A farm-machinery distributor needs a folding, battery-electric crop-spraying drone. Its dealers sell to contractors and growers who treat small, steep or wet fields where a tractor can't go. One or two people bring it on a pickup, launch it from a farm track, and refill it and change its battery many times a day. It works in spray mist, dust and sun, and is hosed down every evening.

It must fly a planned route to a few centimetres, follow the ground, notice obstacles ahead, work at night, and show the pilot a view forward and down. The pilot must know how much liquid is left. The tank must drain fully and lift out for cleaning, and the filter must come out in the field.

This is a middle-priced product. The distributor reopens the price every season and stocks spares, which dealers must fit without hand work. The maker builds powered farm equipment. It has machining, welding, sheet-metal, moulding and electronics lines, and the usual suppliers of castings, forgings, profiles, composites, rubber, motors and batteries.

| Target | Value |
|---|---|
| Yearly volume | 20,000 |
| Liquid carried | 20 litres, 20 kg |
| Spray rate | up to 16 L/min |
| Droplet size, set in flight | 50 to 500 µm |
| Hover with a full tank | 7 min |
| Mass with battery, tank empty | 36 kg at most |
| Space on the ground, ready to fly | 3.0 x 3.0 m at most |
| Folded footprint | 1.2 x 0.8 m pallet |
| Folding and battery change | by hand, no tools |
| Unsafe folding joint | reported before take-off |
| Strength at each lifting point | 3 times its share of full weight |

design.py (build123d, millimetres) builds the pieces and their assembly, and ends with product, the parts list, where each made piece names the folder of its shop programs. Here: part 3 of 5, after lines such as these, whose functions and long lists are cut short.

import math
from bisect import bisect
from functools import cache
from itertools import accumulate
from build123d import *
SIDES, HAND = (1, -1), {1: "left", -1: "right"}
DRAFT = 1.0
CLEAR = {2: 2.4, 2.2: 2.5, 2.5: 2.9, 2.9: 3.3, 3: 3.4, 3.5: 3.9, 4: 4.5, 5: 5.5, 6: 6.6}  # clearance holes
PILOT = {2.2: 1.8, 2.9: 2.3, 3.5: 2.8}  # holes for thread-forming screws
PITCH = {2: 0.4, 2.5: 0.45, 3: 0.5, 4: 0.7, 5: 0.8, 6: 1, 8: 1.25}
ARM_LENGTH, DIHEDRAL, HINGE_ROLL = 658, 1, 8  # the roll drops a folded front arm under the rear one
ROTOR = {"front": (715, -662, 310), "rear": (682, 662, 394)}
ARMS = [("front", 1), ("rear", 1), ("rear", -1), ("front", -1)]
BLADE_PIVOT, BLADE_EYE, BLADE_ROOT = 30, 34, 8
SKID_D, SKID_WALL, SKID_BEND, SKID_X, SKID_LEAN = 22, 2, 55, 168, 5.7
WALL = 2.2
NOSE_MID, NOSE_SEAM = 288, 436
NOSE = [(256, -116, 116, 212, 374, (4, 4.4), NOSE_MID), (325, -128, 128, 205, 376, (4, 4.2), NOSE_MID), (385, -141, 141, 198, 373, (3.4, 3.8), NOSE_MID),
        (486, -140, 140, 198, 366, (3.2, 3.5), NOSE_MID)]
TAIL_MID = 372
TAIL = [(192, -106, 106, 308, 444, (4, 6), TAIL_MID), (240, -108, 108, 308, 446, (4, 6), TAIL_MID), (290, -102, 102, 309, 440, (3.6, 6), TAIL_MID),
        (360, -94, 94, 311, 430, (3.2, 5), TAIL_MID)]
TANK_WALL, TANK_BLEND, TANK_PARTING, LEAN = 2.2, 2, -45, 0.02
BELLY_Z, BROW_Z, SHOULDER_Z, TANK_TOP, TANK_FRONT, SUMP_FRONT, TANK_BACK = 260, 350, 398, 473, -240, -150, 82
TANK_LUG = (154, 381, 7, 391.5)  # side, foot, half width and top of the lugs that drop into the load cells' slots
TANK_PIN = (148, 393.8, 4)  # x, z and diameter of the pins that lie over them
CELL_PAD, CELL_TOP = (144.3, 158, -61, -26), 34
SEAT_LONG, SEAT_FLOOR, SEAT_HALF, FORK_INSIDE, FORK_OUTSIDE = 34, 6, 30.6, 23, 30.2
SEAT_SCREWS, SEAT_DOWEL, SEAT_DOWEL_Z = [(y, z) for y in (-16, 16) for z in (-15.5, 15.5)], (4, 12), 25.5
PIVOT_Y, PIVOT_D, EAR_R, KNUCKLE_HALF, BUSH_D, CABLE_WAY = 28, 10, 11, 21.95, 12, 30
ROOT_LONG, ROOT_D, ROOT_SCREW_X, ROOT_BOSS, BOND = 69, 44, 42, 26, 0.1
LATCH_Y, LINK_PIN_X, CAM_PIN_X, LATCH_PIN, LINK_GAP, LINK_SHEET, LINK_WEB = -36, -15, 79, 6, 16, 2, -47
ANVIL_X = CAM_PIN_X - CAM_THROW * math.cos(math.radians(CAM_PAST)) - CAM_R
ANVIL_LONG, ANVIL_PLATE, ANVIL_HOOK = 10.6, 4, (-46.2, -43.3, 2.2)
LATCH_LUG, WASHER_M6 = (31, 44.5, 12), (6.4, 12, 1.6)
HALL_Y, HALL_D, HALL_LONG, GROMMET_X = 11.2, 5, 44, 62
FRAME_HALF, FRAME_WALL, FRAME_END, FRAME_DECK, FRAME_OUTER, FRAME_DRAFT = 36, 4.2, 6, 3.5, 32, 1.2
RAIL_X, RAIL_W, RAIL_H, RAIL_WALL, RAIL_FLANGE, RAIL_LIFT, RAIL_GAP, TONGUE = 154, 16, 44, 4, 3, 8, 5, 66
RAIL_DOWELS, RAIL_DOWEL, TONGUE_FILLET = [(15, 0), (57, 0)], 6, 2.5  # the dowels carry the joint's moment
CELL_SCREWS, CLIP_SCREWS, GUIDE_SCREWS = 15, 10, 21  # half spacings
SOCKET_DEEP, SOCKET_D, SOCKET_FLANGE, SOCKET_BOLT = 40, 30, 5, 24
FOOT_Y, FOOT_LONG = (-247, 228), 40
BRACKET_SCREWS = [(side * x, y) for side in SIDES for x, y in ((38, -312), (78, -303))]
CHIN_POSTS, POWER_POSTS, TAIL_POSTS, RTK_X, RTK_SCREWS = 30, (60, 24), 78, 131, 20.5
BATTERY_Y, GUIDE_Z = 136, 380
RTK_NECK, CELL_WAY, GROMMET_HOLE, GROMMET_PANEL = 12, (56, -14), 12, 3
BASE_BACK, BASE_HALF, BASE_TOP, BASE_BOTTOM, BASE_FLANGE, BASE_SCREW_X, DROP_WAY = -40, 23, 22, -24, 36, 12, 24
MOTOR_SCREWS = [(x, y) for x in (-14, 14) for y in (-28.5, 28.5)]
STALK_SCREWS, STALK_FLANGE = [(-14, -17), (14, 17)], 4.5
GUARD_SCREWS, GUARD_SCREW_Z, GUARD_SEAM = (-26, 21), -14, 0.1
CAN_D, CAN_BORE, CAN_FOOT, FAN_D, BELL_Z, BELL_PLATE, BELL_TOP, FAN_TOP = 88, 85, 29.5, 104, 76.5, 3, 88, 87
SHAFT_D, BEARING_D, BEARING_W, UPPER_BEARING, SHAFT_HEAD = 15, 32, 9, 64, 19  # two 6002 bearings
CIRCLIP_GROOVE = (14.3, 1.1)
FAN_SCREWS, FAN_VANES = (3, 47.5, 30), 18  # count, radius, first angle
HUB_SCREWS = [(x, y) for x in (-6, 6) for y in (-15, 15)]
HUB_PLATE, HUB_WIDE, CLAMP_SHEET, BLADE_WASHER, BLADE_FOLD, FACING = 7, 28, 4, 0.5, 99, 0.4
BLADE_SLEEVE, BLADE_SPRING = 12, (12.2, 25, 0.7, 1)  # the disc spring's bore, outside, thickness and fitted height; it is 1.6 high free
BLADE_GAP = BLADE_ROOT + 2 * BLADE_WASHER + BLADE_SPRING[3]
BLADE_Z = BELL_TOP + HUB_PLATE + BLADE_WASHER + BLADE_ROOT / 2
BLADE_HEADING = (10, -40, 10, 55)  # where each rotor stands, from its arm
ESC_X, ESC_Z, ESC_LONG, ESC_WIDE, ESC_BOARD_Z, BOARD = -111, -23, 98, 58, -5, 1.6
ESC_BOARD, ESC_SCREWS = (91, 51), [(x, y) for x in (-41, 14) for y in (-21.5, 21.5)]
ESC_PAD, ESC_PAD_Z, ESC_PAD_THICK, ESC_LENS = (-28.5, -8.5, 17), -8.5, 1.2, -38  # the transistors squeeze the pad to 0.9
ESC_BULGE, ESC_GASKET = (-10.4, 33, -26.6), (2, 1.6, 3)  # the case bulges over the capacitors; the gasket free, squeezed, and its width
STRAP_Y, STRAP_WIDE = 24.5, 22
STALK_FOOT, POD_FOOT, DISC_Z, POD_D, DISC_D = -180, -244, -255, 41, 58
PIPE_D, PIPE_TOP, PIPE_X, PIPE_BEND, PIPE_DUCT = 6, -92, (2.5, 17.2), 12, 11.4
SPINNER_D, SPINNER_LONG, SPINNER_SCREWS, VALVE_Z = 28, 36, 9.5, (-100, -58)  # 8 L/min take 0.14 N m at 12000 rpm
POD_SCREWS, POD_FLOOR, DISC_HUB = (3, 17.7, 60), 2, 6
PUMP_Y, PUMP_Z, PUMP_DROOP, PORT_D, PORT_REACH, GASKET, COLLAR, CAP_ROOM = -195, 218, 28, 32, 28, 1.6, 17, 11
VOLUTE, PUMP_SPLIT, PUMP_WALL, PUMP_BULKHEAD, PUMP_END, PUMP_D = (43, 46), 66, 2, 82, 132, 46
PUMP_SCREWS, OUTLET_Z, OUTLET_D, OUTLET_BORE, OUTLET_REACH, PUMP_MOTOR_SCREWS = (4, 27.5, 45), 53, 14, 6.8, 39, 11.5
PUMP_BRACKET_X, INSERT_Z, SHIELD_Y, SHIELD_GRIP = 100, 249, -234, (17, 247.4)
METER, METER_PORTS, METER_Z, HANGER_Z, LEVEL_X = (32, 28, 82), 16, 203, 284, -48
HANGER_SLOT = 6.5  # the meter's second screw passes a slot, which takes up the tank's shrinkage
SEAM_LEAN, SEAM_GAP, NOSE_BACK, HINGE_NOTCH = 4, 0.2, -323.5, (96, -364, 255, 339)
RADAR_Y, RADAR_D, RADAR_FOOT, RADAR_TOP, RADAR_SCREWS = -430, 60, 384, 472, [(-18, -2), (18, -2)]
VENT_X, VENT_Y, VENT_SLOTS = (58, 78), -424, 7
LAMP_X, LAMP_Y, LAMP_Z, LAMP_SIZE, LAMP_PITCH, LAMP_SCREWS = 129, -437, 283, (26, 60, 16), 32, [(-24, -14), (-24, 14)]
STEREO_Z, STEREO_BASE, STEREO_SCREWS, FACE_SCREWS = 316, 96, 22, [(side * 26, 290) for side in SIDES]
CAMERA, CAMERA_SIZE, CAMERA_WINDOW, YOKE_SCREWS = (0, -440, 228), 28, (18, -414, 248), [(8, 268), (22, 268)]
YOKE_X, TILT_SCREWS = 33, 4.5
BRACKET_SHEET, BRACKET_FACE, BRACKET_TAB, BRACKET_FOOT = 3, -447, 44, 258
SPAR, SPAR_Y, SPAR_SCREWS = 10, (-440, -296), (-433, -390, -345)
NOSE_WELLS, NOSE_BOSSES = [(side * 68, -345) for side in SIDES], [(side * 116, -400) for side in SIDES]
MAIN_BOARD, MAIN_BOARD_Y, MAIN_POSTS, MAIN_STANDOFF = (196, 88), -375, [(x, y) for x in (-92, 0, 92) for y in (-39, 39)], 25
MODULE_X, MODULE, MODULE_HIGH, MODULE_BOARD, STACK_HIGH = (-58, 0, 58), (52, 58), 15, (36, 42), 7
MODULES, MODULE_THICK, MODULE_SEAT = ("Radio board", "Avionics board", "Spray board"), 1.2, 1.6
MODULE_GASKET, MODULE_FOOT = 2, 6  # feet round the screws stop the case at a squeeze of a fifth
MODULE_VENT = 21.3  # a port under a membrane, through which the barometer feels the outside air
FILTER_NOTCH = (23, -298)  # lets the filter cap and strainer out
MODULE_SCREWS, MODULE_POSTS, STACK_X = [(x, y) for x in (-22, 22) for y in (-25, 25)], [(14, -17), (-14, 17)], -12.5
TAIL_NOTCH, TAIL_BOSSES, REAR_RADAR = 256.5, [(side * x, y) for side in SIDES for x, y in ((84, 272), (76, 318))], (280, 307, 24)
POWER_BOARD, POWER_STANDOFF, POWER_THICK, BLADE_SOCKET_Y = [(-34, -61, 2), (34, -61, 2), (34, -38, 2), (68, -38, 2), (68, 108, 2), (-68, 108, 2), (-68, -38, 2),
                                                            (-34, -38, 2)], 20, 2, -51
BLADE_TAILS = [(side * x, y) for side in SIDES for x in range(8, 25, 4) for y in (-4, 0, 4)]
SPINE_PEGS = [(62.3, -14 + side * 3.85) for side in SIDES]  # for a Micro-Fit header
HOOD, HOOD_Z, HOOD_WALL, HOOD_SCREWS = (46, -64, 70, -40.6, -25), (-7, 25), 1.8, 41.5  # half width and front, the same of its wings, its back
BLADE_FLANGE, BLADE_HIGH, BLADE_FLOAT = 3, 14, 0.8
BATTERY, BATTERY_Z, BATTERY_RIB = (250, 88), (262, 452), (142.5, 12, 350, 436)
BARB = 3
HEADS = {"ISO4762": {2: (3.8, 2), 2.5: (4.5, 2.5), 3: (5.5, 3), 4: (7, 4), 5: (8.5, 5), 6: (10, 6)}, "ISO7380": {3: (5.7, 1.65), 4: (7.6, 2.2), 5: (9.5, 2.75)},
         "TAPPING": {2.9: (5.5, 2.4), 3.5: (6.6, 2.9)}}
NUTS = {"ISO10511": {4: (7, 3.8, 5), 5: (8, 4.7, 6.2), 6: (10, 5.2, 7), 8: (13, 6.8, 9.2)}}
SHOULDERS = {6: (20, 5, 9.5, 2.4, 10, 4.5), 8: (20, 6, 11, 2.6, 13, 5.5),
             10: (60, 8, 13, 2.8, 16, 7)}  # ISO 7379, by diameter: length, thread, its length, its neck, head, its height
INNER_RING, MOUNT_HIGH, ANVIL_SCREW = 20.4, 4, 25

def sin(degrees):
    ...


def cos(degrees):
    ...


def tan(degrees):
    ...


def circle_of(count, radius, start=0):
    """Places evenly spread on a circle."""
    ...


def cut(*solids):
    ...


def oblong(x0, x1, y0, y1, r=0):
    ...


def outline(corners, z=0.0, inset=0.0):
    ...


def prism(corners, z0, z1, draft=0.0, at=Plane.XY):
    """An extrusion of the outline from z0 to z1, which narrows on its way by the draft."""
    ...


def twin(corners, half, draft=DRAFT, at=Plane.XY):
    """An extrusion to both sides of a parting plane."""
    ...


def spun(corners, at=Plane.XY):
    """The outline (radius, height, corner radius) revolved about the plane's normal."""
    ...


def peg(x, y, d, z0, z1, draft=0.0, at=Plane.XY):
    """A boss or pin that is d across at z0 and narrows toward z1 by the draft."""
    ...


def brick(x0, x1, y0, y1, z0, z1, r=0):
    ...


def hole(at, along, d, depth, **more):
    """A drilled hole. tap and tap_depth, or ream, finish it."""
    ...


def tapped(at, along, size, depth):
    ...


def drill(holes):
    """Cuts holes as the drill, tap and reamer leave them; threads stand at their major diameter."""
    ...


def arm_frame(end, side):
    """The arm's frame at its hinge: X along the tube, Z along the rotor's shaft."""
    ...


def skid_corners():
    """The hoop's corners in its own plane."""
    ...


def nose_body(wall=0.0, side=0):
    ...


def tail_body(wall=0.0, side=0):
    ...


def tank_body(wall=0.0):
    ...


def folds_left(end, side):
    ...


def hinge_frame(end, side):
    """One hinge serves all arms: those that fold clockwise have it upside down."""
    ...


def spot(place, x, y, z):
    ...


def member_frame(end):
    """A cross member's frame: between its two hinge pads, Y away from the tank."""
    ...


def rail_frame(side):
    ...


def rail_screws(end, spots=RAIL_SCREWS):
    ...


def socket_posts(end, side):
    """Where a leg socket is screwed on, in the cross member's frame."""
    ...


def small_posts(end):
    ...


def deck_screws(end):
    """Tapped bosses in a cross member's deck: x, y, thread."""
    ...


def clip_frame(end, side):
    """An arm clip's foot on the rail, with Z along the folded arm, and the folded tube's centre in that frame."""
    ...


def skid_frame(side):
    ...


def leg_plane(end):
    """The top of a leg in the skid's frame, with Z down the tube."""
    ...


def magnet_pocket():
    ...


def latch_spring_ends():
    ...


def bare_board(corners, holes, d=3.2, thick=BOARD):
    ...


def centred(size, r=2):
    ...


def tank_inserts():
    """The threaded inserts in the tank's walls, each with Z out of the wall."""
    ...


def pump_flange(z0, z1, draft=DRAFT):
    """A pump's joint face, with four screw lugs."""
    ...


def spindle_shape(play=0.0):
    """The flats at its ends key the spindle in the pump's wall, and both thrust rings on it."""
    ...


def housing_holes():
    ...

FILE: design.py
def make_pump_housing(cast=False):
    """The motor's heat sink: its face is screwed to the bulkhead."""
    start = PUMP_SPLIT + PUMP_WALL
    with BuildPart() as housing:
        add([peg(0, 0, PUMP_D - 2, start, PUMP_END, 0.6), *pump_flange(start, start + 3.5, 2.5)])
        cut(peg(0, 0, 38.4, start, PUMP_BULKHEAD - 2.5, 2.8), peg(0, 0, 36.8, PUMP_BULKHEAD, PUMP_END, -1.3), peg(0, 0, 13.4, PUMP_BULKHEAD, PUMP_BULKHEAD - 3, 6))
        cut(prism(oblong(-3.5, 3.5, -30, -10), PUMP_END - 14, PUMP_END + 1, -2.5))
        if not cast:
            drill(housing_holes())
    return housing.part


def make_pump_cap():
    with BuildPart() as cap:
        add(spun([(0, 7), (17, 7, 2), (21.4, 2.5, 1), (21.5, 0), (19.48, 0), (19.39, -4), (17.4, -4), (17.2, 3, 1), (15.5, 4.8, 1), (0, 4.8)]))
    return cap.part


def make_pump_motor():
    with BuildPart() as motor:
        add(spun([(2.53, -2), (7, -2), (7, 0), (18, 0, 0.5), (18, 45, 1.5), (0, 45), (0, 36), (8.2, 36), (8.2, 6), (2.53, 6)]))
        cut(*(peg(side * PUMP_MOTOR_SCREWS, 0, 3, 0, 6.5) for side in SIDES))
    return motor.part


def make_pump_rotor():
    with BuildPart() as rotor:
        add([peg(0, 0, 5, -12.5, 7), peg(0, 0, 16, 6.05, 35.95)])
    return rotor.part


def make_pump_bracket():
    """A ring round the motor housing, with X toward the tank."""
    wall, nose, r = SUMP_FRONT - PUMP_Y, SHIELD_Y + WALL - PUMP_Y, 21.8
    up = INSERT_Z - PUMP_Z
    with BuildPart() as bracket:
        add([peg(0, 0, 2 * r + 6.4, 0, side * 9, DRAFT) for side in SIDES])
        add(twin([(12, 18.5), (wall + 1, 18.5, 1), (wall + 1, up + 6, 1), (wall - 3.5, up + 6, 1), (wall - 3.5, 22, 1), (8, 22)], 8))
        add(twin([(23, -2), (wall - 2, 19.5), (15, 19.5)], 1.3))
        add(twin(oblong(nose - 1, -r - 1, -3, 3), 3.2))
        cut(*(peg(0, 0, 2 * r, 0, side * 10, -DRAFT) for side in SIDES), brick(wall, 60, -50, 50, -20, 20), brick(nose, -60, -50, 50, -20, 20))
        cut(peg(up, 0, CLEAR[4], wall - 3.6, wall, at=Plane.YZ), peg(0, 0, PILOT[2.9], nose, nose + 9, 0.55, Plane.YZ))
    return bracket.part


def shield_outline():
    return [(-134, 186, 16), (134, 186, 16), (134, 256, 6), (-134, 256, 6)]


def make_pump_shield():
    rim, (x, z) = -SHIELD_Y - 8, SHIELD_GRIP
    with BuildPart() as shield:
        add(prism(shield_outline(), rim, -SHIELD_Y, 20, Plane.XZ))
        cut(Solid.make_loft([outline(shield_outline(), rim, 2.3), outline(shield_outline(), -SHIELD_Y - WALL, 4.4)], ruled=True).moved(Plane.XZ.location))
        cut(peg(0, PUMP_Z, 54, rim, -SHIELD_Y + 1, at=Plane.XZ), *(peg(side * PUMP_BRACKET_X, PUMP_Z, CLEAR[2.9], rim, -SHIELD_Y + 1, at=Plane.XZ) for side in SIDES))
        cut(peg(x, z, 7.6, rim - 1, -SHIELD_Y + 1, at=Plane.XZ), brick(x - 2.6, x + 2.6, 1 - rim, SHIELD_Y - 1, z,
                270))  # keyhole that grips the tank's harness
    return shield.part


def make_flow_meter():
    half, front, back = METER
    fixed, slotted = tank_inserts()[3:]
    with BuildPart() as meter:
        add(prism(oblong(-half, half, METER_Z - 15, METER_Z + 15, 5), -front, -back - 3, at=Plane.XZ))
        add(prism(oblong(-27, 27, METER_Z + 10, HANGER_Z + 8, 6), -TANK_BACK, -TANK_BACK - 3, at=Plane.XZ))
        add([prism([(side * METER_PORTS + x, METER_Z + z, 1.5) for x, z in circle_of(6, 10.4)], 12 - front, -back - 15, at=Plane.XZ) for side in SIDES])
        cut(*(peg(side * METER_PORTS, METER_Z, 8, 0, -110, at=Plane.XZ) for side in SIDES), peg(0, 0, CLEAR[4], -1, 4, at=fixed))
        with BuildSketch(Plane(slotted.origin, x_dir=(1, 0, 0), z_dir=slotted.z_dir)):
            SlotOverall(HANGER_SLOT, CLEAR[4])
        extrude(amount=4, mode=Mode.SUBTRACT)
    return meter.part


def make_level_sensor():
    with BuildPart() as sensor:
        add([prism(oblong(-28, 6, -6, 6, 3), 0, 3, at=Plane.XZ), prism(oblong(-28, -6, -6, 6, 3), 0, 9, at=Plane.XZ)])
        cut(peg(0, 0, CLEAR[4], 0, 3, at=Plane.XZ))
    return sensor.part


def cell_button(plan, foot, frame):
    """A load cell's pad, which meets the tank's underside."""
    return min((prism(plan, foot, 60) - tank_body().moved(frame.inverse())).solids(), key=lambda solid: solid.center().Z)


def make_right_load_cell():
    return mirror(make_left_load_cell(), Plane.YZ)


def make_left_load_cell():
    """Its live end is a clevis for the tank's lug, so that the pin takes no load past the cell."""
    own, (x, z, d), slot = rail_frame(1).inverse(), TANK_PIN, TANK_LUG[2] + 0.4
    with BuildPart() as cell:
        pad = brick(*CELL_PAD, 370, SHOULDER_Z + 0.6, 2).cut(tank_body(), peg(x, z, d + 0.1, 0, 99, at=Plane.XZ))
        mouth = [(slot, TANK_LUG[1] - 0.8), (slot, SHOULDER_Z - 1.5), (slot + 2.5, SHOULDER_Z + 1)]
        pad -= prism([(TANK_PARTING + side * y, high) for side in SIDES for y, high in mouth[::side]], 0, 200, at=Plane.YZ)
        add([brick(RAIL_W / 2, RAIL_W / 2 + 3, -23, 23, 1, RAIL_H / 2 + 4), brick(-9.5, RAIL_W / 2 + 3, -23, 23, RAIL_H / 2 + 0.2, CELL_TOP, 2),
             pad.moved(own) & brick(-20, 20, -40, 40, CELL_TOP - 1, 99)])
        cut(*(peg(side * CELL_SCREWS, 8, CLEAR[4], 0, 20, at=Plane.YZ) for side in SIDES))
    return cell.part


def front_cell_place():
    return member_frame("front") * Pos(0, -14, FRAME_HALF)


def make_front_load_cell():
    with BuildPart() as cell:
        add([brick(-37, 37, -10, 10, 0, 3, 4), brick(-23, 23, -10, 10, 0, 12, 2), cell_button(oblong(-18, 18, -6, 6, 2), 2, front_cell_place())])
        cut(*(peg(side * 2 * CELL_SCREWS, 0, CLEAR[4], 0, 3) for side in SIDES), brick(19.5, 23, -2.7, 2.7, 6.8, 11.2))  # socket for a JST GH plug
    return cell.part


# ---------------------------------------------------------------- covers

def deck(end):
    return member_frame(end).position.Z + FRAME_HALF


def before_seam(gap=0.0):
    """All that lies ahead of the front cover's seam."""
    y, back = gap - NOSE_SEAM, 150 * tan(SEAM_LEAN)
    return prism([(y, NOSE_MID), (y + back, NOSE_MID + 150), (-600, NOSE_MID + 150), (-600, NOSE_MID - 150), (y + back, NOSE_MID - 150)], -250, 250, at=Plane.YZ)


def well(x, y, floor, side, size):
    """A screw well from the outside down to a floor: its outside, the middle of its wall, and what is cored out of it."""
    cone = [peg(x, y, d, floor + side * up, floor + side * 110, -0.7) for d, up in ((10.4, 0), (8.8, 1), (7.2, 2))]
    return cone[0], cone[1], cone[2].fuse(peg(x, y, CLEAR[size], floor - side, floor + side * 3))


def screw_boss(x, y, foot):
    """A boss that stands on a rim's level, and its pilot hole."""
    return peg(x, y, 5.6, foot, foot + 90, -0.55), peg(x, y, PILOT[2.9], foot - 0.1, foot + 11, 0.55)

def end_wall(face, outward, z0, z1):
    """A wall across a cover's open end."""
    return [prism(oblong(-200, 200, *sorted((face - outward * thick, face + outward * 100))), z0, z1, -DRAFT) for thick in (WALL, WALL / 2, 0)]


@cache
def cover_plan(name):
    """A half shell's features: its body by wall, its side, its wells and bosses, what is cut from outside, and the notches in its rim."""
    x, y, low, high = HINGE_NOTCH
    front, rear = member_frame("front"), member_frame("rear")
    if name == "nose top":
        vents = [prism(oblong(*sorted((side * VENT_X[0], side * VENT_X[1])), VENT_Y + 9 * k, VENT_Y + 9 * k + 6.4, 2), 345, 380, -0.7) for side in SIDES
                 for k in range(VENT_SLOTS)]
        top, spar = deck("front") + BRACKET_SHEET, BRACKET_SCREWS[0][0]
        spars = [prism(oblong(side * spar - 6, side * spar + 6, NOSE_BACK - 7, -200), top, top + SPAR + 0.5, 3) for side in SIDES]
        return (nose_body, 1, [*(well(*at, top, 1, 3) for at in NOSE_WELLS), end_wall(NOSE_BACK, 1, 280, 400)], [screw_boss(*at, NOSE_MID) for at in NOSE_BOSSES],
                [before_seam(SEAM_GAP), peg(0, RADAR_Y, RADAR_D + 8, 345, 380, -DRAFT), *vents],
                [*(prism(oblong(*sorted((side * x, side * 200)), y, -200), NOSE_MID - 2, high, 6) for side in SIDES),
                 prism(oblong(-150, 150, NOSE_BACK - 9, -200), NOSE_MID - 3, top + 0.3, DRAFT), *spars])
    if name == "nose bottom":
        half, back, _ = CAMERA_WINDOW
        wells = [*(well(*at, NOSE_MID, -1, 2.9) for at in NOSE_BOSSES), *(well(*spot(front, *at, -FRAME_HALF), -1, 3) for at in small_posts("front"))]
        return (nose_body, -1, wells, [], [before_seam(SEAM_GAP), prism(oblong(-200, 200, -NOSE[0][0] - 0.5, -200), 300, 180, -DRAFT),
                                           prism(oblong(-half, half, -500, back, 4), 230, 190, -DRAFT),
                                           prism(oblong(-FILTER_NOTCH[0], *FILTER_NOTCH, -200, 6), 230, 190, -DRAFT)],
                [prism(oblong(*sorted((side * x, side * 200)), y, -200), NOSE_MID + 2, low, 6) for side in SIDES])
    if name == "tail top":
        wells = [*(well(*spot(rear, px, py, FRAME_HALF), 1, 3) for px, py, _ in deck_screws("rear")[:2]), end_wall(TAIL[0][0] + 0.5, -1, 360, 460)]
        return (tail_body, 1, wells, [screw_boss(*at, TAIL_MID) for at in TAIL_BOSSES], [],
                [prism(oblong(-200, 200, 100, TAIL_NOTCH), TAIL_MID - 2, deck("rear"), DRAFT)])
    ry, _, pitch = REAR_RADAR
    return (tail_body, -1, [well(*at, TAIL_MID, -1, 2.9) for at in TAIL_BOSSES], [],
            [prism(oblong(-200, 200, 100, TAIL[0][0] + 0.5), 380, 290, -DRAFT), peg(0, ry, 12, 300, 315), *(peg(side * pitch, ry, CLEAR[4], 300, 315) for side in SIDES)],
            [prism(oblong(*sorted((side * 68, side * 200)), 100, TAIL_NOTCH + 4, 6), TAIL_MID + 2, 300, DRAFT) for side in SIDES])


def half_shell(name, pads=()):
    shape, side, wells, bosses, windows, notches = cover_plan(name)
    with BuildPart() as shell:
        add(shape(0, side))
        cut(shape(WALL, side).cut(*(feature[0] for feature in (*wells, *bosses))))
        if pads:
            add(list(pads))
        for tool in (*(feature[-1] for feature in (*wells, *bosses)), *notches):
            cut(tool)
        cut(*windows)
    return shell.part


def make_nose_top():
    return half_shell("nose top")


def make_left_membrane():
    """Stuck under a vent, it lets air through and keeps water out"""
    room = nose_body(WALL, 1)
    with BuildPart() as membrane:
        add(room & brick(VENT_X[0] - 3, VENT_X[1] + 3, VENT_Y - 3, VENT_Y + 9 * VENT_SLOTS + 0.4, 345, 380, 3))
        cut(room.moved(Pos(0, 0, -0.4)))
    return membrane.part


def make_right_membrane():
    return mirror(make_left_membrane(), Plane.YZ)


def make_nose_bottom():
    return half_shell("nose bottom")


def make_tail_top():
    return half_shell("tail top")


def make_tail_bottom():
    y, top, pitch = REAR_RADAR
    return half_shell("tail bottom", [spun([(0, top), (6, top), (6.6, top + 2.6), (6, top + 4.6), (0, top + 4.6)], Plane((side * pitch, y, 0))) for side in SIDES])


def face_plan():
    """The front cover's wells, its bosses for the lamps, and the notches in its rim."""
    half, _, top = CAMERA_WINDOW
    wide, high, _ = LAMP_SIZE
    wells = [[s.moved(Plane.XZ.location) for s in well(x, z, -BRACKET_FACE, 1, 3)] for x, z in FACE_SCREWS]
    bosses = [[s.moved(Plane.XZ.location) for s in screw_boss(side * (LAMP_X + x), LAMP_Z + z, 3 - LAMP_Y)] for side in SIDES for x, z in LAMP_SCREWS]
    notches = [prism(oblong(-half - 0.5, half + 0.5, 150, top, 4), 420, 500, DRAFT, Plane.XZ), peg(0, RADAR_Y + 0.5, RADAR_D + 9.4, 335, 380),
               *(prism(oblong(*sorted((side * (LAMP_X - wide / 2 - 1), side * 200)), LAMP_Z - high / 2 - 1, LAMP_Z + high / 2 + 1, 8), 428, 470, DRAFT, Plane.XZ)
                 for side in SIDES)]
    return wells, bosses, notches


def make_front_cover():
    wells, bosses, notches = face_plan()
    with BuildPart() as cover:
        add(nose_body() & before_seam())
        cut(nose_body(WALL).cut(*(feature[0] for feature in (*wells, *bosses))))
        cut(*(feature[-1] for feature in (*wells, *bosses)), *notches, *(peg(side * STEREO_BASE / 2, STEREO_Z, 16, 460, 500, -2, Plane.XZ) for side in SIDES))
    return cover.part


# ---------------------------------------------------------------- nose bracket, sensors and boards

def bracket_plan():
    """The bracket's deck up to its bend."""
    half = [(BRACKET_TAB, BRACKET_FACE + 2 * BRACKET_SHEET), (BRACKET_TAB, -421, 4), (99, -421, 6), (99, -294, 6)]
    return [*half, *((-c[0], *c[1:]) for c in half[::-1])]


def bracket_holes():
    """Plain holes in the deck (x, y, d), which roofs the distribution board, and in the tab (x, z, d)."""
    top = [*((x, y, CLEAR[5]) for x, y in BRACKET_SCREWS), *((x, RADAR_Y + y, CLEAR[4]) for x, y in RADAR_SCREWS), (0, RADAR_Y, GROMMET_HOLE)]
    tab = [*((side * STEREO_SCREWS, STEREO_Z, CLEAR[3]) for side in SIDES), (0, STEREO_Z, 13)]
    return top, tab


def spar_screws():
    return [(x, y) for x, _ in BRACKET_SCREWS[::2] for y in SPAR_SCREWS]


def bracket_taps():
    top = deck("front") + BRACKET_SHEET
    return [*(tapped((x, y, top), (0, 0, -1), 3, 4.5) for x, y in (*NOSE_WELLS, *spar_screws(), *((x, MAIN_BOARD_Y + y) for x, y in MAIN_POSTS))),
            *(tapped((x, BRACKET_FACE, z), (0, 1, 0), 3, 4.5) for x, z in (*FACE_SCREWS, *YOKE_SCREWS))]


def make_nose_bracket():
    z, t, face = deck("front"), BRACKET_SHEET, BRACKET_FACE
    top, tab = bracket_holes()
    with BuildPart() as bracket:
        add(prism(bracket_plan(), z, z + t))
        add(prism([(face + 2 * t + 1, z), (face + t, z, t), (face + t, BRACKET_FOOT), (face, BRACKET_FOOT), (face, z + t, 2 * t), (face + 2 * t + 1, z + t)],
                  -BRACKET_TAB, BRACKET_TAB, at=Plane.YZ))
        cut(*(peg(x, y, d, z, z + t) for x, y, d in top), *(peg(x, h, d, -face, -face - t, at=Plane.XZ) for x, h, d in tab))
        drill(bracket_taps())
    return bracket.part


def spar_holes():
    return [hole((0, y, SPAR), (0, 0, -1), CLEAR[size], SPAR + 1) for y, size in ((BRACKET_SCREWS[0][1], 5), *((y, 3) for y in SPAR_SCREWS))]


def make_nose_spar():
    """Two of them stiffen the bracket, so that it rings well above the blades' passing"""
    with BuildPart() as spar:
        add(brick(-SPAR / 2, SPAR / 2, *SPAR_Y, 0, SPAR))
        drill(spar_holes())
    return spar.part


def make_radar_pedestal():
    high, r = RADAR_FOOT - deck("front") - BRACKET_SHEET, RADAR_D / 2
    with BuildPart() as pedestal:
        add(spun([(r + 2.6, 0), (r + 0.8, high, 1), (8, high), (8, high - 2.4), (r - 1.4, high - 2.4), (r + 0.3, 0)]))
        add([peg(x, y, 9.6, high - 1, 0, 0.7) for x, y in RADAR_SCREWS])
        cut(*(peg(x, y, CLEAR[4], 0, high, -0.6) for x, y in RADAR_SCREWS))
    return pedestal.part


def make_front_radar():
    r = RADAR_D / 2
    with BuildPart() as radar:
        add(spun([(0, 0), (r, 0), (r - 1, RADAR_TOP - RADAR_FOOT, 5), (0, RADAR_TOP - RADAR_FOOT)]))
        cut(*(peg(x, y, 4, 0, 9) for x, y in RADAR_SCREWS))
    return radar.part


def make_rear_radar():
    with BuildPart() as radar:
        add(prism(oblong(-40, 40, -17, 19, 7), 0, -56, 4))
        fillet(radar.edges().group_by(Axis.Z)[0], 2.5)
        with GridLocations(7, 1, 9, 1):
            add(brick(-1, 1, -21, -10, -48, -6))
        cut(*(peg(side * REAR_RADAR[2], 0, 4, 0, -9) for side in SIDES))
    return radar.part


def make_stereo_camera():
    """Z looks ahead from the mounting face."""
    with BuildPart() as camera:
        with BuildSketch():
            SlotOverall(STEREO_BASE + 24, 22)
        extrude(amount=14)
        with GridLocations(STEREO_BASE, 1, 2, 1):
            add(spun([(0, 13), (7.5, 13), (7.5, 33, 1), (5, 33), (4.5, 31.5), (0, 32)]))
        cut(*(peg(side * STEREO_SCREWS, 0, 3, 0, 7) for side in SIDES))
    return camera.part


def make_twin_lamp():
    """Z looks ahead from its back; the ear points to -X."""
    wide, high, deep = LAMP_SIZE
    with BuildPart() as lamp:
        add(prism(oblong(-wide / 2, wide / 2, -high / 2, high / 2, 8), 0, deep))
        fillet(lamp.edges().group_by(Axis.Z)[-1], 2)
        add(brick(-29, 0, -19, 19, 0, 3, 3))
        cut(*(peg(0, side * LAMP_PITCH / 2, 15, deep - 5, deep) for side in SIDES), *(peg(x, y, CLEAR[2.9], 0, 3) for x, y in LAMP_SCREWS))
    return lamp.part


def make_lamp_lens():
    with BuildPart() as lens:
        add(spun([(0, 0), (7.5, 0), (7.5, 5, 3), (0, 5.6)]))
    return lens.part


def yoke_cheek():
    """The yoke's cheek (y, z) from where its bend ends."""
    _, y, z = CAMERA
    root = BRACKET_FACE + BRACKET_SHEET + 4
    return [(root, 276), (root, 252, 2), (y - 10, z + 12, 4), (y - 10, z - 10, 8), (y + 12, z - 10, 8), (y + 12, 276, 4)]


def make_camera_yoke():
    back, x, (_, y, z) = BRACKET_FACE + BRACKET_SHEET, YOKE_X, CAMERA
    with BuildPart() as yoke:
        add(prism([(1, back), (x + 2, back, 4), (x + 2, back + 5), (x, back + 5), (x, back + 2, 2), (1, back + 2)], 260, 276))
        add(prism(yoke_cheek(), x, x + 2, at=Plane.YZ))
        cut(*(peg(px, pz, CLEAR[3], -back, -back - 2, at=Plane.XZ) for px, pz in YOKE_SCREWS),
            *(peg(y + side * TILT_SCREWS, z + side * TILT_SCREWS, CLEAR[2], x, x + 2, at=Plane.YZ) for side in SIDES))
    return yoke.part


def make_tilt_motor():
    with BuildPart() as motor:
        add(spun([(4.03, 19), (11, 19, 1), (11, YOKE_X, 1), (0, YOKE_X), (0, 27), (7.2, 27), (7.2, 22), (4.03, 22)], Plane.YZ))
        cut(*(peg(side * TILT_SCREWS, side * TILT_SCREWS, 2, YOKE_X, YOKE_X - 4.5, at=Plane.YZ) for side in SIDES))
    return motor.part


def make_pilot_camera():
    half = CAMERA_SIZE / 2
    with BuildPart() as camera:
        Box(CAMERA_SIZE, CAMERA_SIZE, CAMERA_SIZE)
        fillet(camera.edges(), 4)
        add(spun([(0, half - 1), (10, half - 1), (10, half + 8, 1), (8, half + 8), (7, half + 6), (0, half + 7)], Plane.XZ))
        add([peg(0, 0, 8, half - 1, 23, at=Plane.YZ), peg(0, 0, 14, 22.05, 26.95, at=Plane.YZ)])
    return camera.part


def make_rtk_antenna():
    with BuildPart() as antenna:
        add([prism([(0, -32, 4), (15, 0, 12), (0, 32, 4), (-15, 0, 12)], 0, 3),
             spun([(0, 0), (15.5, 0), (15.5, 32), (17, 33), (17, 37), (14.5, 38), (13, 60, 3), (0, 60)])])
        add(peg(0, 0, RTK_NECK, -FRAME_DECK - 1, 1))
        cut(*(peg(0, side * RTK_SCREWS, CLEAR[3], 0, 3) for side in SIDES), brick(-3.3, 3.3, -2.2, 2.2, -FRAME_DECK - 1, -1))  # socket for a JST GH plug
    return antenna.part


def make_hall_sensor():
    with BuildPart() as sensor:
        add(spun([(0, -1), (HALL_D / 2, -1, 0.8), (HALL_D / 2, HALL_LONG, 0.8), (0, HALL_LONG)]))
    return sensor.part


def make_distribution_board():
    return bare_board(centred(MAIN_BOARD, 4), [*MAIN_POSTS, *((x0 + x, y) for x0 in MODULE_X for x, y in MODULE_SCREWS)])


def make_module_board():
    return bare_board(centred(MODULE_BOARD), MODULE_POSTS, 2.7, MODULE_THICK)


def notched(x, y, notch, r):
    """A rectangle of these half sizes, with a rounded notch in each corner."""
    quarter = [(x, y - notch, 1), (x - notch, y - notch, r), (x - notch, y, 1)]
    half = [*quarter, *((-a, b, c) for a, b, c in quarter[::-1])]
    return [*half, *((-a, -b, c) for a, b, c in half)]


def module_room():
    """The room in a module's case, which leaves a post in each corner."""
    return notched(MODULE[0] / 2 - 2.2, MODULE[1] / 2 - 2.2, 5.2, 2.5)


def module_holes():
    return [*(tapped((x, y, -MODULE_SEAT), (0, 0, 1), 3, 7.5) for x, y in MODULE_SCREWS),
            *(tapped((x, y, STACK_HIGH + MODULE_THICK - MODULE_SEAT), (0, 0, 1), 2.5, 4.6) for x, y in MODULE_POSTS), hole((MODULE_VENT, 0, MODULE_HIGH), (0, 0, -1), 2, 3)]


def make_module_case(cast=False):
    with BuildPart() as case:
        add(prism(centred(MODULE, 4), 0, MODULE_HIGH, 1.5))
        cut(prism(module_room(), 0, MODULE_HIGH - 2, 2.7))
        add([peg(x, y, 5.4, STACK_HIGH + MODULE_THICK - MODULE_SEAT, MODULE_HIGH - 1, -3) for x, y in MODULE_POSTS])
        add([peg(x, y, MODULE_FOOT, 0, -MODULE_SEAT, 3) for x, y in MODULE_SCREWS])
        with GridLocations(8, 1, 5, 1):
            add(prism(oblong(-1, 1, -23, 23, 0.8), MODULE_HIGH - 1, MODULE_HIGH + 4, 3))
        if not cast:
            drill(module_holes())
    return case.part


def make_module_vent():
    with BuildPart() as patch:
        add(peg(0, 0, 7, 0, 0.3))
    return patch.part


def gasket_outlines():
    x, y = MODULE[0] / 2 - 3.4, MODULE[1] / 2 - 3.4
    return centred((MODULE[0] + 4.4, MODULE[1] + 4.4), 6.2), notched(x, y, 6.8, 5.5)


def make_module_gasket():
    outside, window = gasket_outlines()
    with BuildPart() as gasket:
        add(prism(outside, 0, MODULE_GASKET))
        cut(prism(window, 0, MODULE_GASKET), *(peg(x, y, MODULE_FOOT, 0, MODULE_GASKET) for x, y in MODULE_SCREWS))
    return gasket.part


def make_stack_half():
    with BuildPart() as half:
        Box(3.4, 16, STACK_HIGH / 2, align=(Align.CENTER, Align.CENTER, Align.MIN))
    return half.part


def make_power_board():
    with BuildPart() as board:
        add(bare_board(POWER_BOARD, small_posts("rear"), thick=POWER_THICK))
        cut(*(peg(x, BLADE_SOCKET_Y + y, 1.8, 0, POWER_THICK) for x, y in BLADE_TAILS), *(peg(*at, 3, 0, POWER_THICK) for at in SPINE_PEGS))
    return board.part


def socket_blades(play=0.0):
    """Six blades with pointed tips; with play, their slots in the battery, in which floating spring contacts close on them."""
    foot, face = HOOD_Z[1] + BLADE_FLANGE, 0.75
    half = face + play
    contact = [(half, foot + 4), (face, foot + 6), (face, foot + 9), (half, foot + 10)] if play else []
    edge = [(half + play, foot - 0.5), (half, foot + 2), *contact, (half, foot + BLADE_HIGH - 2), (half - 0.55, foot + BLADE_HIGH + play)]
    return [prism([(x + side * u, z) for side in SIDES for u, z in edge[::side]], -5 - play, 5 + play, at=Plane.XZ) for x in (-24, -17, -10, 10, 17, 24)]


def make_battery_socket():
    """Its flange is screwed down on the hood, which takes the plugging force off the solder joints."""
    (half, front, _, wing, _), rim = HOOD, HOOD_Z[1]
    with BuildPart() as socket:
        add([brick(-30, 30, -8, 8, 0, rim, 3), brick(-half, half, front - BLADE_SOCKET_Y, wing + HOOD_WALL - BLADE_SOCKET_Y, rim, rim + BLADE_FLANGE, 1), *socket_blades()])
        cut(*(peg(side * HOOD_SCREWS, 0, CLEAR[3.5], rim, rim + BLADE_FLANGE) for side in SIDES))
    return socket.part


def hood_plan(wall=0.0):
    """The hood's outline at its rim, or that of the room in it, which is open toward the tail."""
    half, front, span, wing, back = HOOD
    span, back = (span + 10, back + 10) if wall else (span, back)
    right = [(half - wall, front + wall, 4 - wall), (half - wall, wing + wall, 1 + wall), (span, wing + wall, 0.5), (span, back, 0.5)]
    return [*right, *((-x, y, r) for x, y, r in right[::-1])]


def hood_posts():
    return [post for post in small_posts("rear") if post[1] < 0]


def make_socket_hood():
    """Encloses the power board's tongue and the socket's tails, and shuts the front of the tail; its origin lies on the board's top"""
    (floor, rim), span, back = HOOD_Z, HOOD[2] - 2, HOOD[4] - 0.5
    with BuildPart() as hood:
        add(prism(hood_plan(), rim, floor, 0.6))
        cut(prism(hood_plan(HOOD_WALL), rim, floor + 2, 0.6).cut(*(peg(side * HOOD_SCREWS, BLADE_SOCKET_Y, 7, rim, floor, -0.6) for side in SIDES)))
        add([prism(oblong(-span, span, back - HOOD_WALL, back), floor + 1, -14.2, DRAFT), *(peg(x, y, 7, floor + 1, -POWER_THICK, DRAFT) for x, y in hood_posts())])
        cut(*(peg(x, y, CLEAR[3], floor, 0) for x, y in hood_posts()))
        for side in SIDES:
            cut(peg(side * HOOD_SCREWS, BLADE_SOCKET_Y, PILOT[3.5], rim, rim - 11, 0.55), peg(side * HOOD_SCREWS, BLADE_SOCKET_Y, 4.4, floor, rim - 13, DRAFT))
    return hood.part


def make_hood_seal():
    """A foam strip on the cross member, against which the hood's wings and the socket's flange close; Z points out of the wall."""
    with BuildPart() as strip:
        Box(2 * HOOD[2], 7, 3, align=(Align.CENTER, Align.CENTER, Align.MIN))
    return strip.part


def make_battery():
    (wide, _), (low, high), (rib, half, rib_low, rib_high) = BATTERY, BATTERY_Z, BATTERY_RIB
    socket = Pos(0, -BATTERY_Y, 0) * member_frame("rear") * Pos(0, BLADE_SOCKET_Y, -FRAME_HALF - POWER_STANDOFF)
    with BuildPart() as battery:
        add(prism(centred(BATTERY, 12), low, high))
        chamfer(battery.edges().group_by(Axis.Z)[-1] + battery.edges().group_by(Axis.Z)[0], 4)
        lead_in = [(half, rib_high), (half, rib_low + 10), (half - 3, rib_low)]
        ramp = [(rib, rib_low, 2), (rib, rib_high), (BARB + 0.1 - rib, rib_high), (-rib, rib_high - 4), (-rib, rib_low, 2)]
        add(prism([(side * y, z) for side in SIDES for y, z in lead_in[::side]], -rib, rib, at=Plane.YZ) & prism(ramp, -half, half, at=Plane.XZ))
        cut(brick(-48, 48, -26, 26, high - 16, high, 8), *(brick(side * (wide / 2 - 2), side * 140, y - 2, y + 2, low + 22, high - 30) for side in SIDES
                                                           for y in (-29, -20, 20, 29)))
        add(prism([(-60, high - 1), (-54, high + 17, 8), (54, high + 17, 8), (60, high - 1), (50, high - 1), (46, high + 9, 4), (-46, high + 9, 4), (-50, high - 1)], -10,
                  10, at=Plane.XZ))
        cut(*(tool.moved(socket) for tool in (brick(-HOOD[0] - 2, HOOD[0] + 2, -15, 30, -99, HOOD_Z[1] + BLADE_FLANGE + 0.5), *socket_blades(BLADE_FLOAT),
                                                 *(peg(side * HOOD_SCREWS, 0, 10, 0, HOOD_Z[1] + 7) for side in SIDES))))
    return battery.part


def make_battery_guide():
    """Z points from the rail to the battery. Square barbs on the springy tongue lock the battery's left rib until a thumb pushes the tongue aside;
    the right rib has a ramp, so that the other hand can lift the pack."""
    rib, half, low, high = BATTERY_RIB
    reach, low, high = RAIL_X - RAIL_W / 2, low - GUIDE_Z, high - GUIDE_Z
    out, inside, tip = half + 3.6, half + 0.2, reach - rib + BARB
    with BuildPart() as guide:
        add(prism([(-out, low - 3.4, 2), (out, low - 3.4, 2), (28, -8, 4), (28, 8, 4), (11, 26, 4), (11, high + 24, 5), (-11, high + 24, 5), (-11, 26, 4), (-28, 8, 4),
                   (-28, -8, 4)], 0, 3, DRAFT))
        cheek = [(out - 0.2, low - 3, 2), (out - 0.2, 11), (out + 1.4, 17), (inside + 2.6, 18), (inside, 11), (inside, low + 0.06)]
        add(prism([(side * x, *rest) for side in SIDES for x, *rest in cheek[::side]], 2, reach - BATTERY[0] / 2 - 0.3, 0.6))
        barb = prism([(high + 0.2, 2), (high + 0.25, tip), (high + 2, tip), (high + 13, 2)], -10, 10, at=Plane.YZ)
        add([barb & prism(oblong(x - 1.5, x + 1.5, 0, 99), 0, 12, DRAFT) for x in (-7.5, 0, 7.5)])
        cut(*(peg(side * GUIDE_SCREWS, 0, CLEAR[4], 0, 3) for side in SIDES))
    return guide.part


# ---------------------------------------------------------------- standard parts

def hexagon(flats, z0, z1):
    return prism(circle_of(6, flats / 2 / cos(30)), z0, z1)


@cache
def make_screw(standard, size, length):
    head, high = HEADS[standard][size]
    crown = [(head / 2, high - 0.3), (head / 2 - 0.3, high)] if standard == "ISO4762" else [(head / 2, 0.3 * high), (0.3 * head, high, 0.3 * head)]
    with BuildPart() as screw:
        add(spun([(0, -length), (0.4 * size, -length), (size / 2, 0.1 * size - length), (size / 2, 0), (head / 2, 0), *crown, (0, high)]))
        cut(hexagon(0.4 * head if standard == "ISO4762" else 0.3 * head, 0.45 * high, high))
    return screw.part


@cache
def make_nut(standard, size):
    flats, body_high, high = NUTS[standard][size]
    with BuildPart() as nut:
        add([hexagon(flats, 0, body_high), peg(0, 0, 0.9 * flats, 0, high)])
        cut(peg(0, 0, size, 0, high))
    return nut.part


def make_shoulder_screw(d, length=None):
    usual, thread, reach, relief, head, high = SHOULDERS[d]
    length, neck = length or usual, thread / 2 - 0.7 * PITCH[thread]
    with BuildPart() as screw:
        add(spun([(0, -reach), (neck, -reach), (thread / 2, 0.6 - reach), (thread / 2, -relief), (neck, 0.5 - relief), (neck, 0), (d / 2, 0), (d / 2, length),
                  (head / 2, length),
                  (head / 2, length + high - 0.5), (head / 2 - 0.5, length + high), (0, length + high)]))
        cut(hexagon(d / 2, length + 0.4 * high, length + high))
    return screw.part


def make_blade_spring():
    bore, d, thick, high = BLADE_SPRING
    with BuildPart() as disc:
        add(spun([(d / 2, 0), (d / 2, thick), (bore / 2 + 0.6, high), (bore / 2, high), (bore / 2, high - thick), (d / 2 - 0.6, 0)]))
    return disc.part


def make_pivot_bush():
    with BuildPart() as bush:
        add(spun([(PIVOT_D / 2, -11), (BUSH_D / 2 - 0.2, -11), (BUSH_D / 2, -10.4), (BUSH_D / 2, 0), (9, 0), (9, 1), (PIVOT_D / 2, 1, 0.9)]))
    return bush.part


def make_circlip():
    with BuildPart() as ring:
        with BuildSketch():
            with Locations((0, 0.4)):
                Circle(8.9)
            with Locations((0, -7.5)):
                Rectangle(10, 6)
            Circle(10.75, mode=Mode.INTERSECT)
            Circle(CIRCLIP_GROOVE[0] / 2, mode=Mode.SUBTRACT)
            with Locations((0, -8.4)):
                Rectangle(3.3, 6, mode=Mode.SUBTRACT)
                with GridLocations(6.7, 1, 2, 1):
                    Circle(0.85, mode=Mode.SUBTRACT)
        extrude(amount=1)
    return ring.part


def make_wave_washer():
    rims = [Edge.make_spline([(x, y, 0.325 * (1 + cos(30 * k))) for k, (x, y) in enumerate(circle_of(36, r))], periodic=True) for r in (7.6, 11)]
    with BuildPart() as washer:
        extrude(Face.make_surface_from_curves(*rims), amount=0.25, dir=(0, 0, 1))
    return washer.part


def make_standoff(length):
    with BuildPart() as standoff:
        add([hexagon(5.5, 0, length), peg(0, 0, 3, -6, 1)])
        cut(peg(0, 0, 3, length - 6, length))
    return standoff.part


def make_round(d, length):
    with BuildPart() as pin:
        add(peg(0, 0, d, 0, length))
        chamfer(pin.edges().filter_by(GeomType.CIRCLE), 0.2)
    return pin.part


def make_impeller_spindle():
    with BuildPart() as spindle:
        add(spindle_shape())
        chamfer(spindle.edges().group_by(Axis.Z)[0], 0.3)
    return spindle.part


def make_drive_magnet():
    with BuildPart() as magnet:
        add(spun([(2.49, 68.8), (15, 68.8), (15, 75, 0.5), (6, 75), (6, 77.5), (2.49, 77.5)]))
    return magnet.part


def make_tank_insert():
    with BuildPart() as insert:
        add(spun(oblong(2, 2.5, -6, 0)))
    return insert.part


def make_tie_mount():
    with BuildPart() as mount:
        add([prism(centred((12.5, 12.5), 1), 0, 1.4), prism(centred((7, 5), 0), 0, MOUNT_HIGH)])
        cut(brick(-2.1, 2.1, -4, 4, 1.4, 2.9))
    return mount.part


def make_hinge_sleeve():
    """Guards the cables from the edge of the cross member's drilled way"""
    r = CABLE_WAY / 2
    with BuildPart() as sleeve:
        add(spun([(r - 1.3, 1.5, 1), (r + 1.2, 1.5, 0.5), (r + 1.2, 0), (r + 0.25, 0), (r + 0.25, -FRAME_END, 0.4), (r - 1.3, -FRAME_END, 1)]))
    return sleeve.part


def make_cable_grommet():
    r, t = GROMMET_HOLE / 2, GROMMET_PANEL
    with BuildPart() as ring:
        add(spun([(4, 2, 0.4), (8, 2, 0.8), (8, 0, 0.8), (r, 0), (r, -t), (8, -t, 0.8), (8, -t - 2, 0.8), (4, -t - 2, 0.4)]))
    return ring.part


# ---------------------------------------------------------------- where the copies stand

UP, DOWN, AFT, FORWARD, OUT, IN = (0, 0, 1), (0, 0, -1), (0, 1, 0), (0, -1, 0), (1, 0, 0), (-1, 0, 0)
UP_BY = (0, 0, 40)


def aim(x, y, z, z_dir=UP):
    """A place whose Z points the given way: for a screw, from its tip to its head."""
    return Plane((x, y, z), x_dir=(0, 1, 0) if z_dir[0] else (1, 0, 0), z_dir=z_dir).location


def repeat(frames, local):
    """The places of a sub-assembly's pieces, for each frame that it stands in."""
    return {name: [frame * place for frame in frames for place in own or [Pos()]] for name, own in local.items()}


def motor_frame(end, side):
    return arm_frame(end, side) * Pos(ARM_LENGTH, 0, 0)


def pump_frame(side):
    return Plane((0, PUMP_Y, PUMP_Z), x_dir=(0, -side * sin(PUMP_DROOP), -side * cos(PUMP_DROOP)), z_dir=(side, 0, 0)).location


def main_board_frame():
    """The distribution board's upper face; its parts hang under it."""
    return Pos(0, MAIN_BOARD_Y, deck("front") - MAIN_STANDOFF)


def frame_places():
    legs, cheek = {arm: skid_frame(arm[1]) * leg_plane(arm[0]).location for arm in ARMS}, 17 - (22 + SOCKET_BOLT - 3) * tan(0.8)
    at = {"Front member": [member_frame("front")], "Rear member": [member_frame("rear")], "Left rail": [rail_frame(1)], "Right rail": [rail_frame(-1)],
          "Skid": [skid_frame(side) for side in SIDES],
          "Rail screw": [rail_frame(side) * aim(side * RAIL_W / 2, y, z, (side, 0, 0)) for end, side in ARMS for y, z in rail_screws(end)],
          "Rail dowel": [rail_frame(side) * aim(-side * RAIL_W / 2, y, z, (side, 0, 0)) for end, side in ARMS for y, z in rail_screws(end, RAIL_DOWELS)],
          "Clip screw": [clip_frame(*arm)[0] * aim(4, k * CLIP_SCREWS, 0, OUT) for arm in ARMS for k in SIDES],
          "Socket screw": [member_frame(end) * aim(x, y, -FRAME_HALF - SOCKET_FLANGE, DOWN) for end, side in ARMS for x, y in socket_posts(end, side)]}
    at |= {f"{end.title()} clip": [clip_frame(end, side)[0] for side in SIDES] for end in ROTOR}
    at |= {f"{end.title()} {HAND[side]} socket": [leg] for (end, side), leg in legs.items()}
    at |= repeat(legs.values(), {"Leg bolt": [aim(cheek, 0, SOCKET_BOLT, OUT)], "Leg nut": [aim(-cheek, 0, SOCKET_BOLT, IN)]})
    feet, r = [skid_frame(side) * aim(0, y, skid_corners()[2].Z, FORWARD) for side in SIDES for y in FOOT_Y], SKID_D / 2
    return at | repeat(feet, {"Foot": [], "Foot bolt": [aim(r + 3.5, 0, 0, OUT)], "Foot nut": [aim(-r - 3.5, 0, 0, IN)]})

def arm_places():
    motors, pins = [motor_frame(*arm) for arm in ARMS], (LINK_PIN_X, CAM_PIN_X)
    magnet = Vector(CAM_PIN_X, LATCH_Y - magnet_pocket()["depth"]) + magnet_pocket()["at"]
    at = {f"{HAND[side].title()} tube": [arm_frame(*arm) for arm in ARMS if arm[1] == side] for side in SIDES}
    at |= repeat([arm_frame(*arm) for arm in ARMS], {"Tube grommet": [aim(GROMMET_X, 0, 0, OUT)]})
    at["Hall sensor"] = [arm_frame(*arm) * aim(GROMMET_X, -HALL_Y if folds_left(*arm) else HALL_Y, 0, OUT) for arm in ARMS]
    at |= repeat([hinge_frame(*arm) for arm in ARMS], {
        "Hinge seat": [], "Arm root": [], "Latch link": [], "Latch anvil": [], "Latch catch": [], "Hinge sleeve": [aim(-SEAT_LONG - FRAME_END, 0, 0, IN)],
        "Latch lever": [Pos(CAM_PIN_X, LATCH_Y, 0)], "Lock magnet": [aim(*magnet, AFT)],
        "Seat dowel": [aim(SEAT_DOWEL[1] / 2 - SEAT_LONG, 0, side * SEAT_DOWEL_Z, IN) for side in SIDES],
        "Seat screw": [aim(SEAT_FLOOR - SEAT_LONG, y, z, OUT) for y, z in SEAT_SCREWS], "Seat nut": [aim(-SEAT_LONG - FRAME_END, y, z, IN) for y, z in SEAT_SCREWS],
        "Pivot bush": [aim(0, PIVOT_Y, side * KNUCKLE_HALF, (0, 0, side)) for side in SIDES], "Pivot screw": [Pos(0, PIVOT_Y, FORK_OUTSIDE - SHOULDERS[PIVOT_D][0])],
        "Pivot washer": [aim(0, PIVOT_Y, -FORK_OUTSIDE, DOWN)], "Pivot nut": [aim(0, PIVOT_Y, -FORK_OUTSIDE - 1.6, DOWN)],
        "Root screw": [aim(ROOT_SCREW_X, 0, side * ROOT_BOSS, (0, 0, side)) for side in SIDES],
        "Anvil screw": [aim(ANVIL_X - ANVIL_LONG, LATCH_Y, 0, IN)], "Lug washer": [aim(LATCH_LUG[1], LATCH_Y, 0, OUT)],
        "Latch spring": [aim(latch_spring_ends()[0], LATCH_Y, 0, OUT)],
        "Latch pin": [Pos(x, LATCH_Y, -LINK_GAP / 2 - LINK_SHEET) for x in pins], "Latch nut": [aim(x, LATCH_Y, -LINK_GAP / 2 - LINK_SHEET, DOWN) for x in pins]})
    bearings = [Pos(0, 0, z) for z in (UPPER_BEARING, BASE_TOP)]
    at |= repeat(motors, {
        "Motor base": [], "Stator carrier": [], "Stator core": [], "Stator winding": [], "Outer ring": bearings, "Inner ring": bearings,
        "Left guard": [Pos(0, GUARD_SEAM, 0)], "Right guard": [Pos(0, -GUARD_SEAM, 0)],
        "Bearing spacer": [Pos(0, 0, BASE_TOP + BEARING_W)], "Base washer": [aim(BASE_SCREW_X, side * BASE_HALF, 0, (0, side, 0)) for side in SIDES],
        "Base screw": [aim(BASE_SCREW_X, side * (BASE_HALF + 1), 0, (0, side, 0)) for side in SIDES],
        "Motor screw": [aim(x, y, BASE_TOP - 4, DOWN) for x, y in MOTOR_SCREWS], "Stalk screw": [aim(x, y, BASE_BOTTOM - STALK_FLANGE, DOWN) for x, y in STALK_SCREWS],
        "Guard screw": [aim(x, side * (BASE_HALF + 2), GUARD_SCREW_Z, (0, side, 0)) for side in SIDES for x in GUARD_SCREWS]})
    rotors, hub = [motor * Rot(0, 0, turn) for motor, turn in zip(motors, BLADE_HEADING)], BELL_TOP + HUB_PLATE
    clamp = hub + BLADE_GAP
    at |= repeat(rotors, {
        "Motor shaft": [], "Rotor bell": [], "Magnet ring": [], "Motor fan": [], "Circlip": [Pos(0, 0, BASE_TOP - 1)],
        "Wave washer": [Pos(0, 0, UPPER_BEARING + BEARING_W)],
        "Fan screw": [Pos(x, y, FAN_TOP - 0.5) for x, y in circle_of(*FAN_SCREWS)], "Blade hub": [Pos(0, 0, BELL_TOP)], "Blade clamp": [Pos(0, 0, clamp)],
        "Hub screw": [Pos(x, y, clamp + CLAMP_SHEET) for x, y in HUB_SCREWS],
        "Blade pin": [Pos(side * BLADE_PIVOT, 0, clamp + CLAMP_SHEET - SHOULDERS[8][0]) for side in SIDES],
        "Blade nut": [aim(side * BLADE_PIVOT, 0, BELL_TOP - WASHER_M6[2], DOWN) for side in SIDES], "Nut washer": [aim(side * BLADE_PIVOT, 0, BELL_TOP, DOWN) for side in SIDES],
        "Blade sleeve": [Pos(side * BLADE_PIVOT, 0, hub) for side in SIDES], "Blade spring": [Pos(side * BLADE_PIVOT, 0, clamp - BLADE_SPRING[3]) for side in SIDES],
        "Blade washer": [Pos(side * BLADE_PIVOT, 0, z) for z in (hub, hub + BLADE_WASHER + BLADE_ROOT) for side in SIDES]})
    for name, pair in (("CW blade", rotors[::2]), ("CCW blade", rotors[1::2])):
        at |= repeat(pair, {name: [Rot(0, 0, turn) * Pos(BLADE_PIVOT, 0, BLADE_Z) for turn in (0, 180)]})
    at |= repeat([motor * Pos(ESC_X, 0, ESC_Z) for motor in motors], {
        "Controller case": [], "Controller tray": [], "Controller board": [aim(0, 0, ESC_BOARD_Z, DOWN)],
        **dict.fromkeys(("Controller strap", "Strap liner"), [Pos(0, 0, -ESC_Z)]), "Thermal pad": [Pos(0, 0, ESC_PAD_Z)], "Controller gasket": [],
        "Controller lens": [Pos(ESC_LENS, 0, -21)], "Controller screw": [Pos(x, y, ESC_GASKET[1] + 2) for x, y in ESC_SCREWS],
        "Plug seal": [aim(ESC_LONG / 2 - ESC_GASKET[2], 0, 0, OUT)], "Strap screw": [Pos(0, side * STRAP_Y, 3 - ESC_Z) for side in SIDES]})
    floor = [Pos(0, 0, POD_FOOT)]
    at |= repeat(motors[1:3], {
        "Stalk": [], "Atomizer pod": [], "Feed pipe": [], "Solenoid valve": [Pos(PIPE_X[0], 0, 0)], "Pod floor": floor, "Spinner motor": floor, "Spinner rotor": floor,
        "Atomizer disc": [Pos(0, 0, DISC_Z)], "Shaft seal": [Pos(0, 0, DISC_Z + DISC_HUB)],
        "Pod screw": [aim(x, y, POD_FOOT - POD_FLOOR, DOWN) for x, y in circle_of(*POD_SCREWS)],
        "Disc nut": [aim(0, 0, DISC_Z, DOWN)], "Spinner screw": [aim(0, side * SPINNER_SCREWS, POD_FOOT - POD_FLOOR, DOWN) for side in SIDES]})
    return at | {"Aerial": motors[::3]}
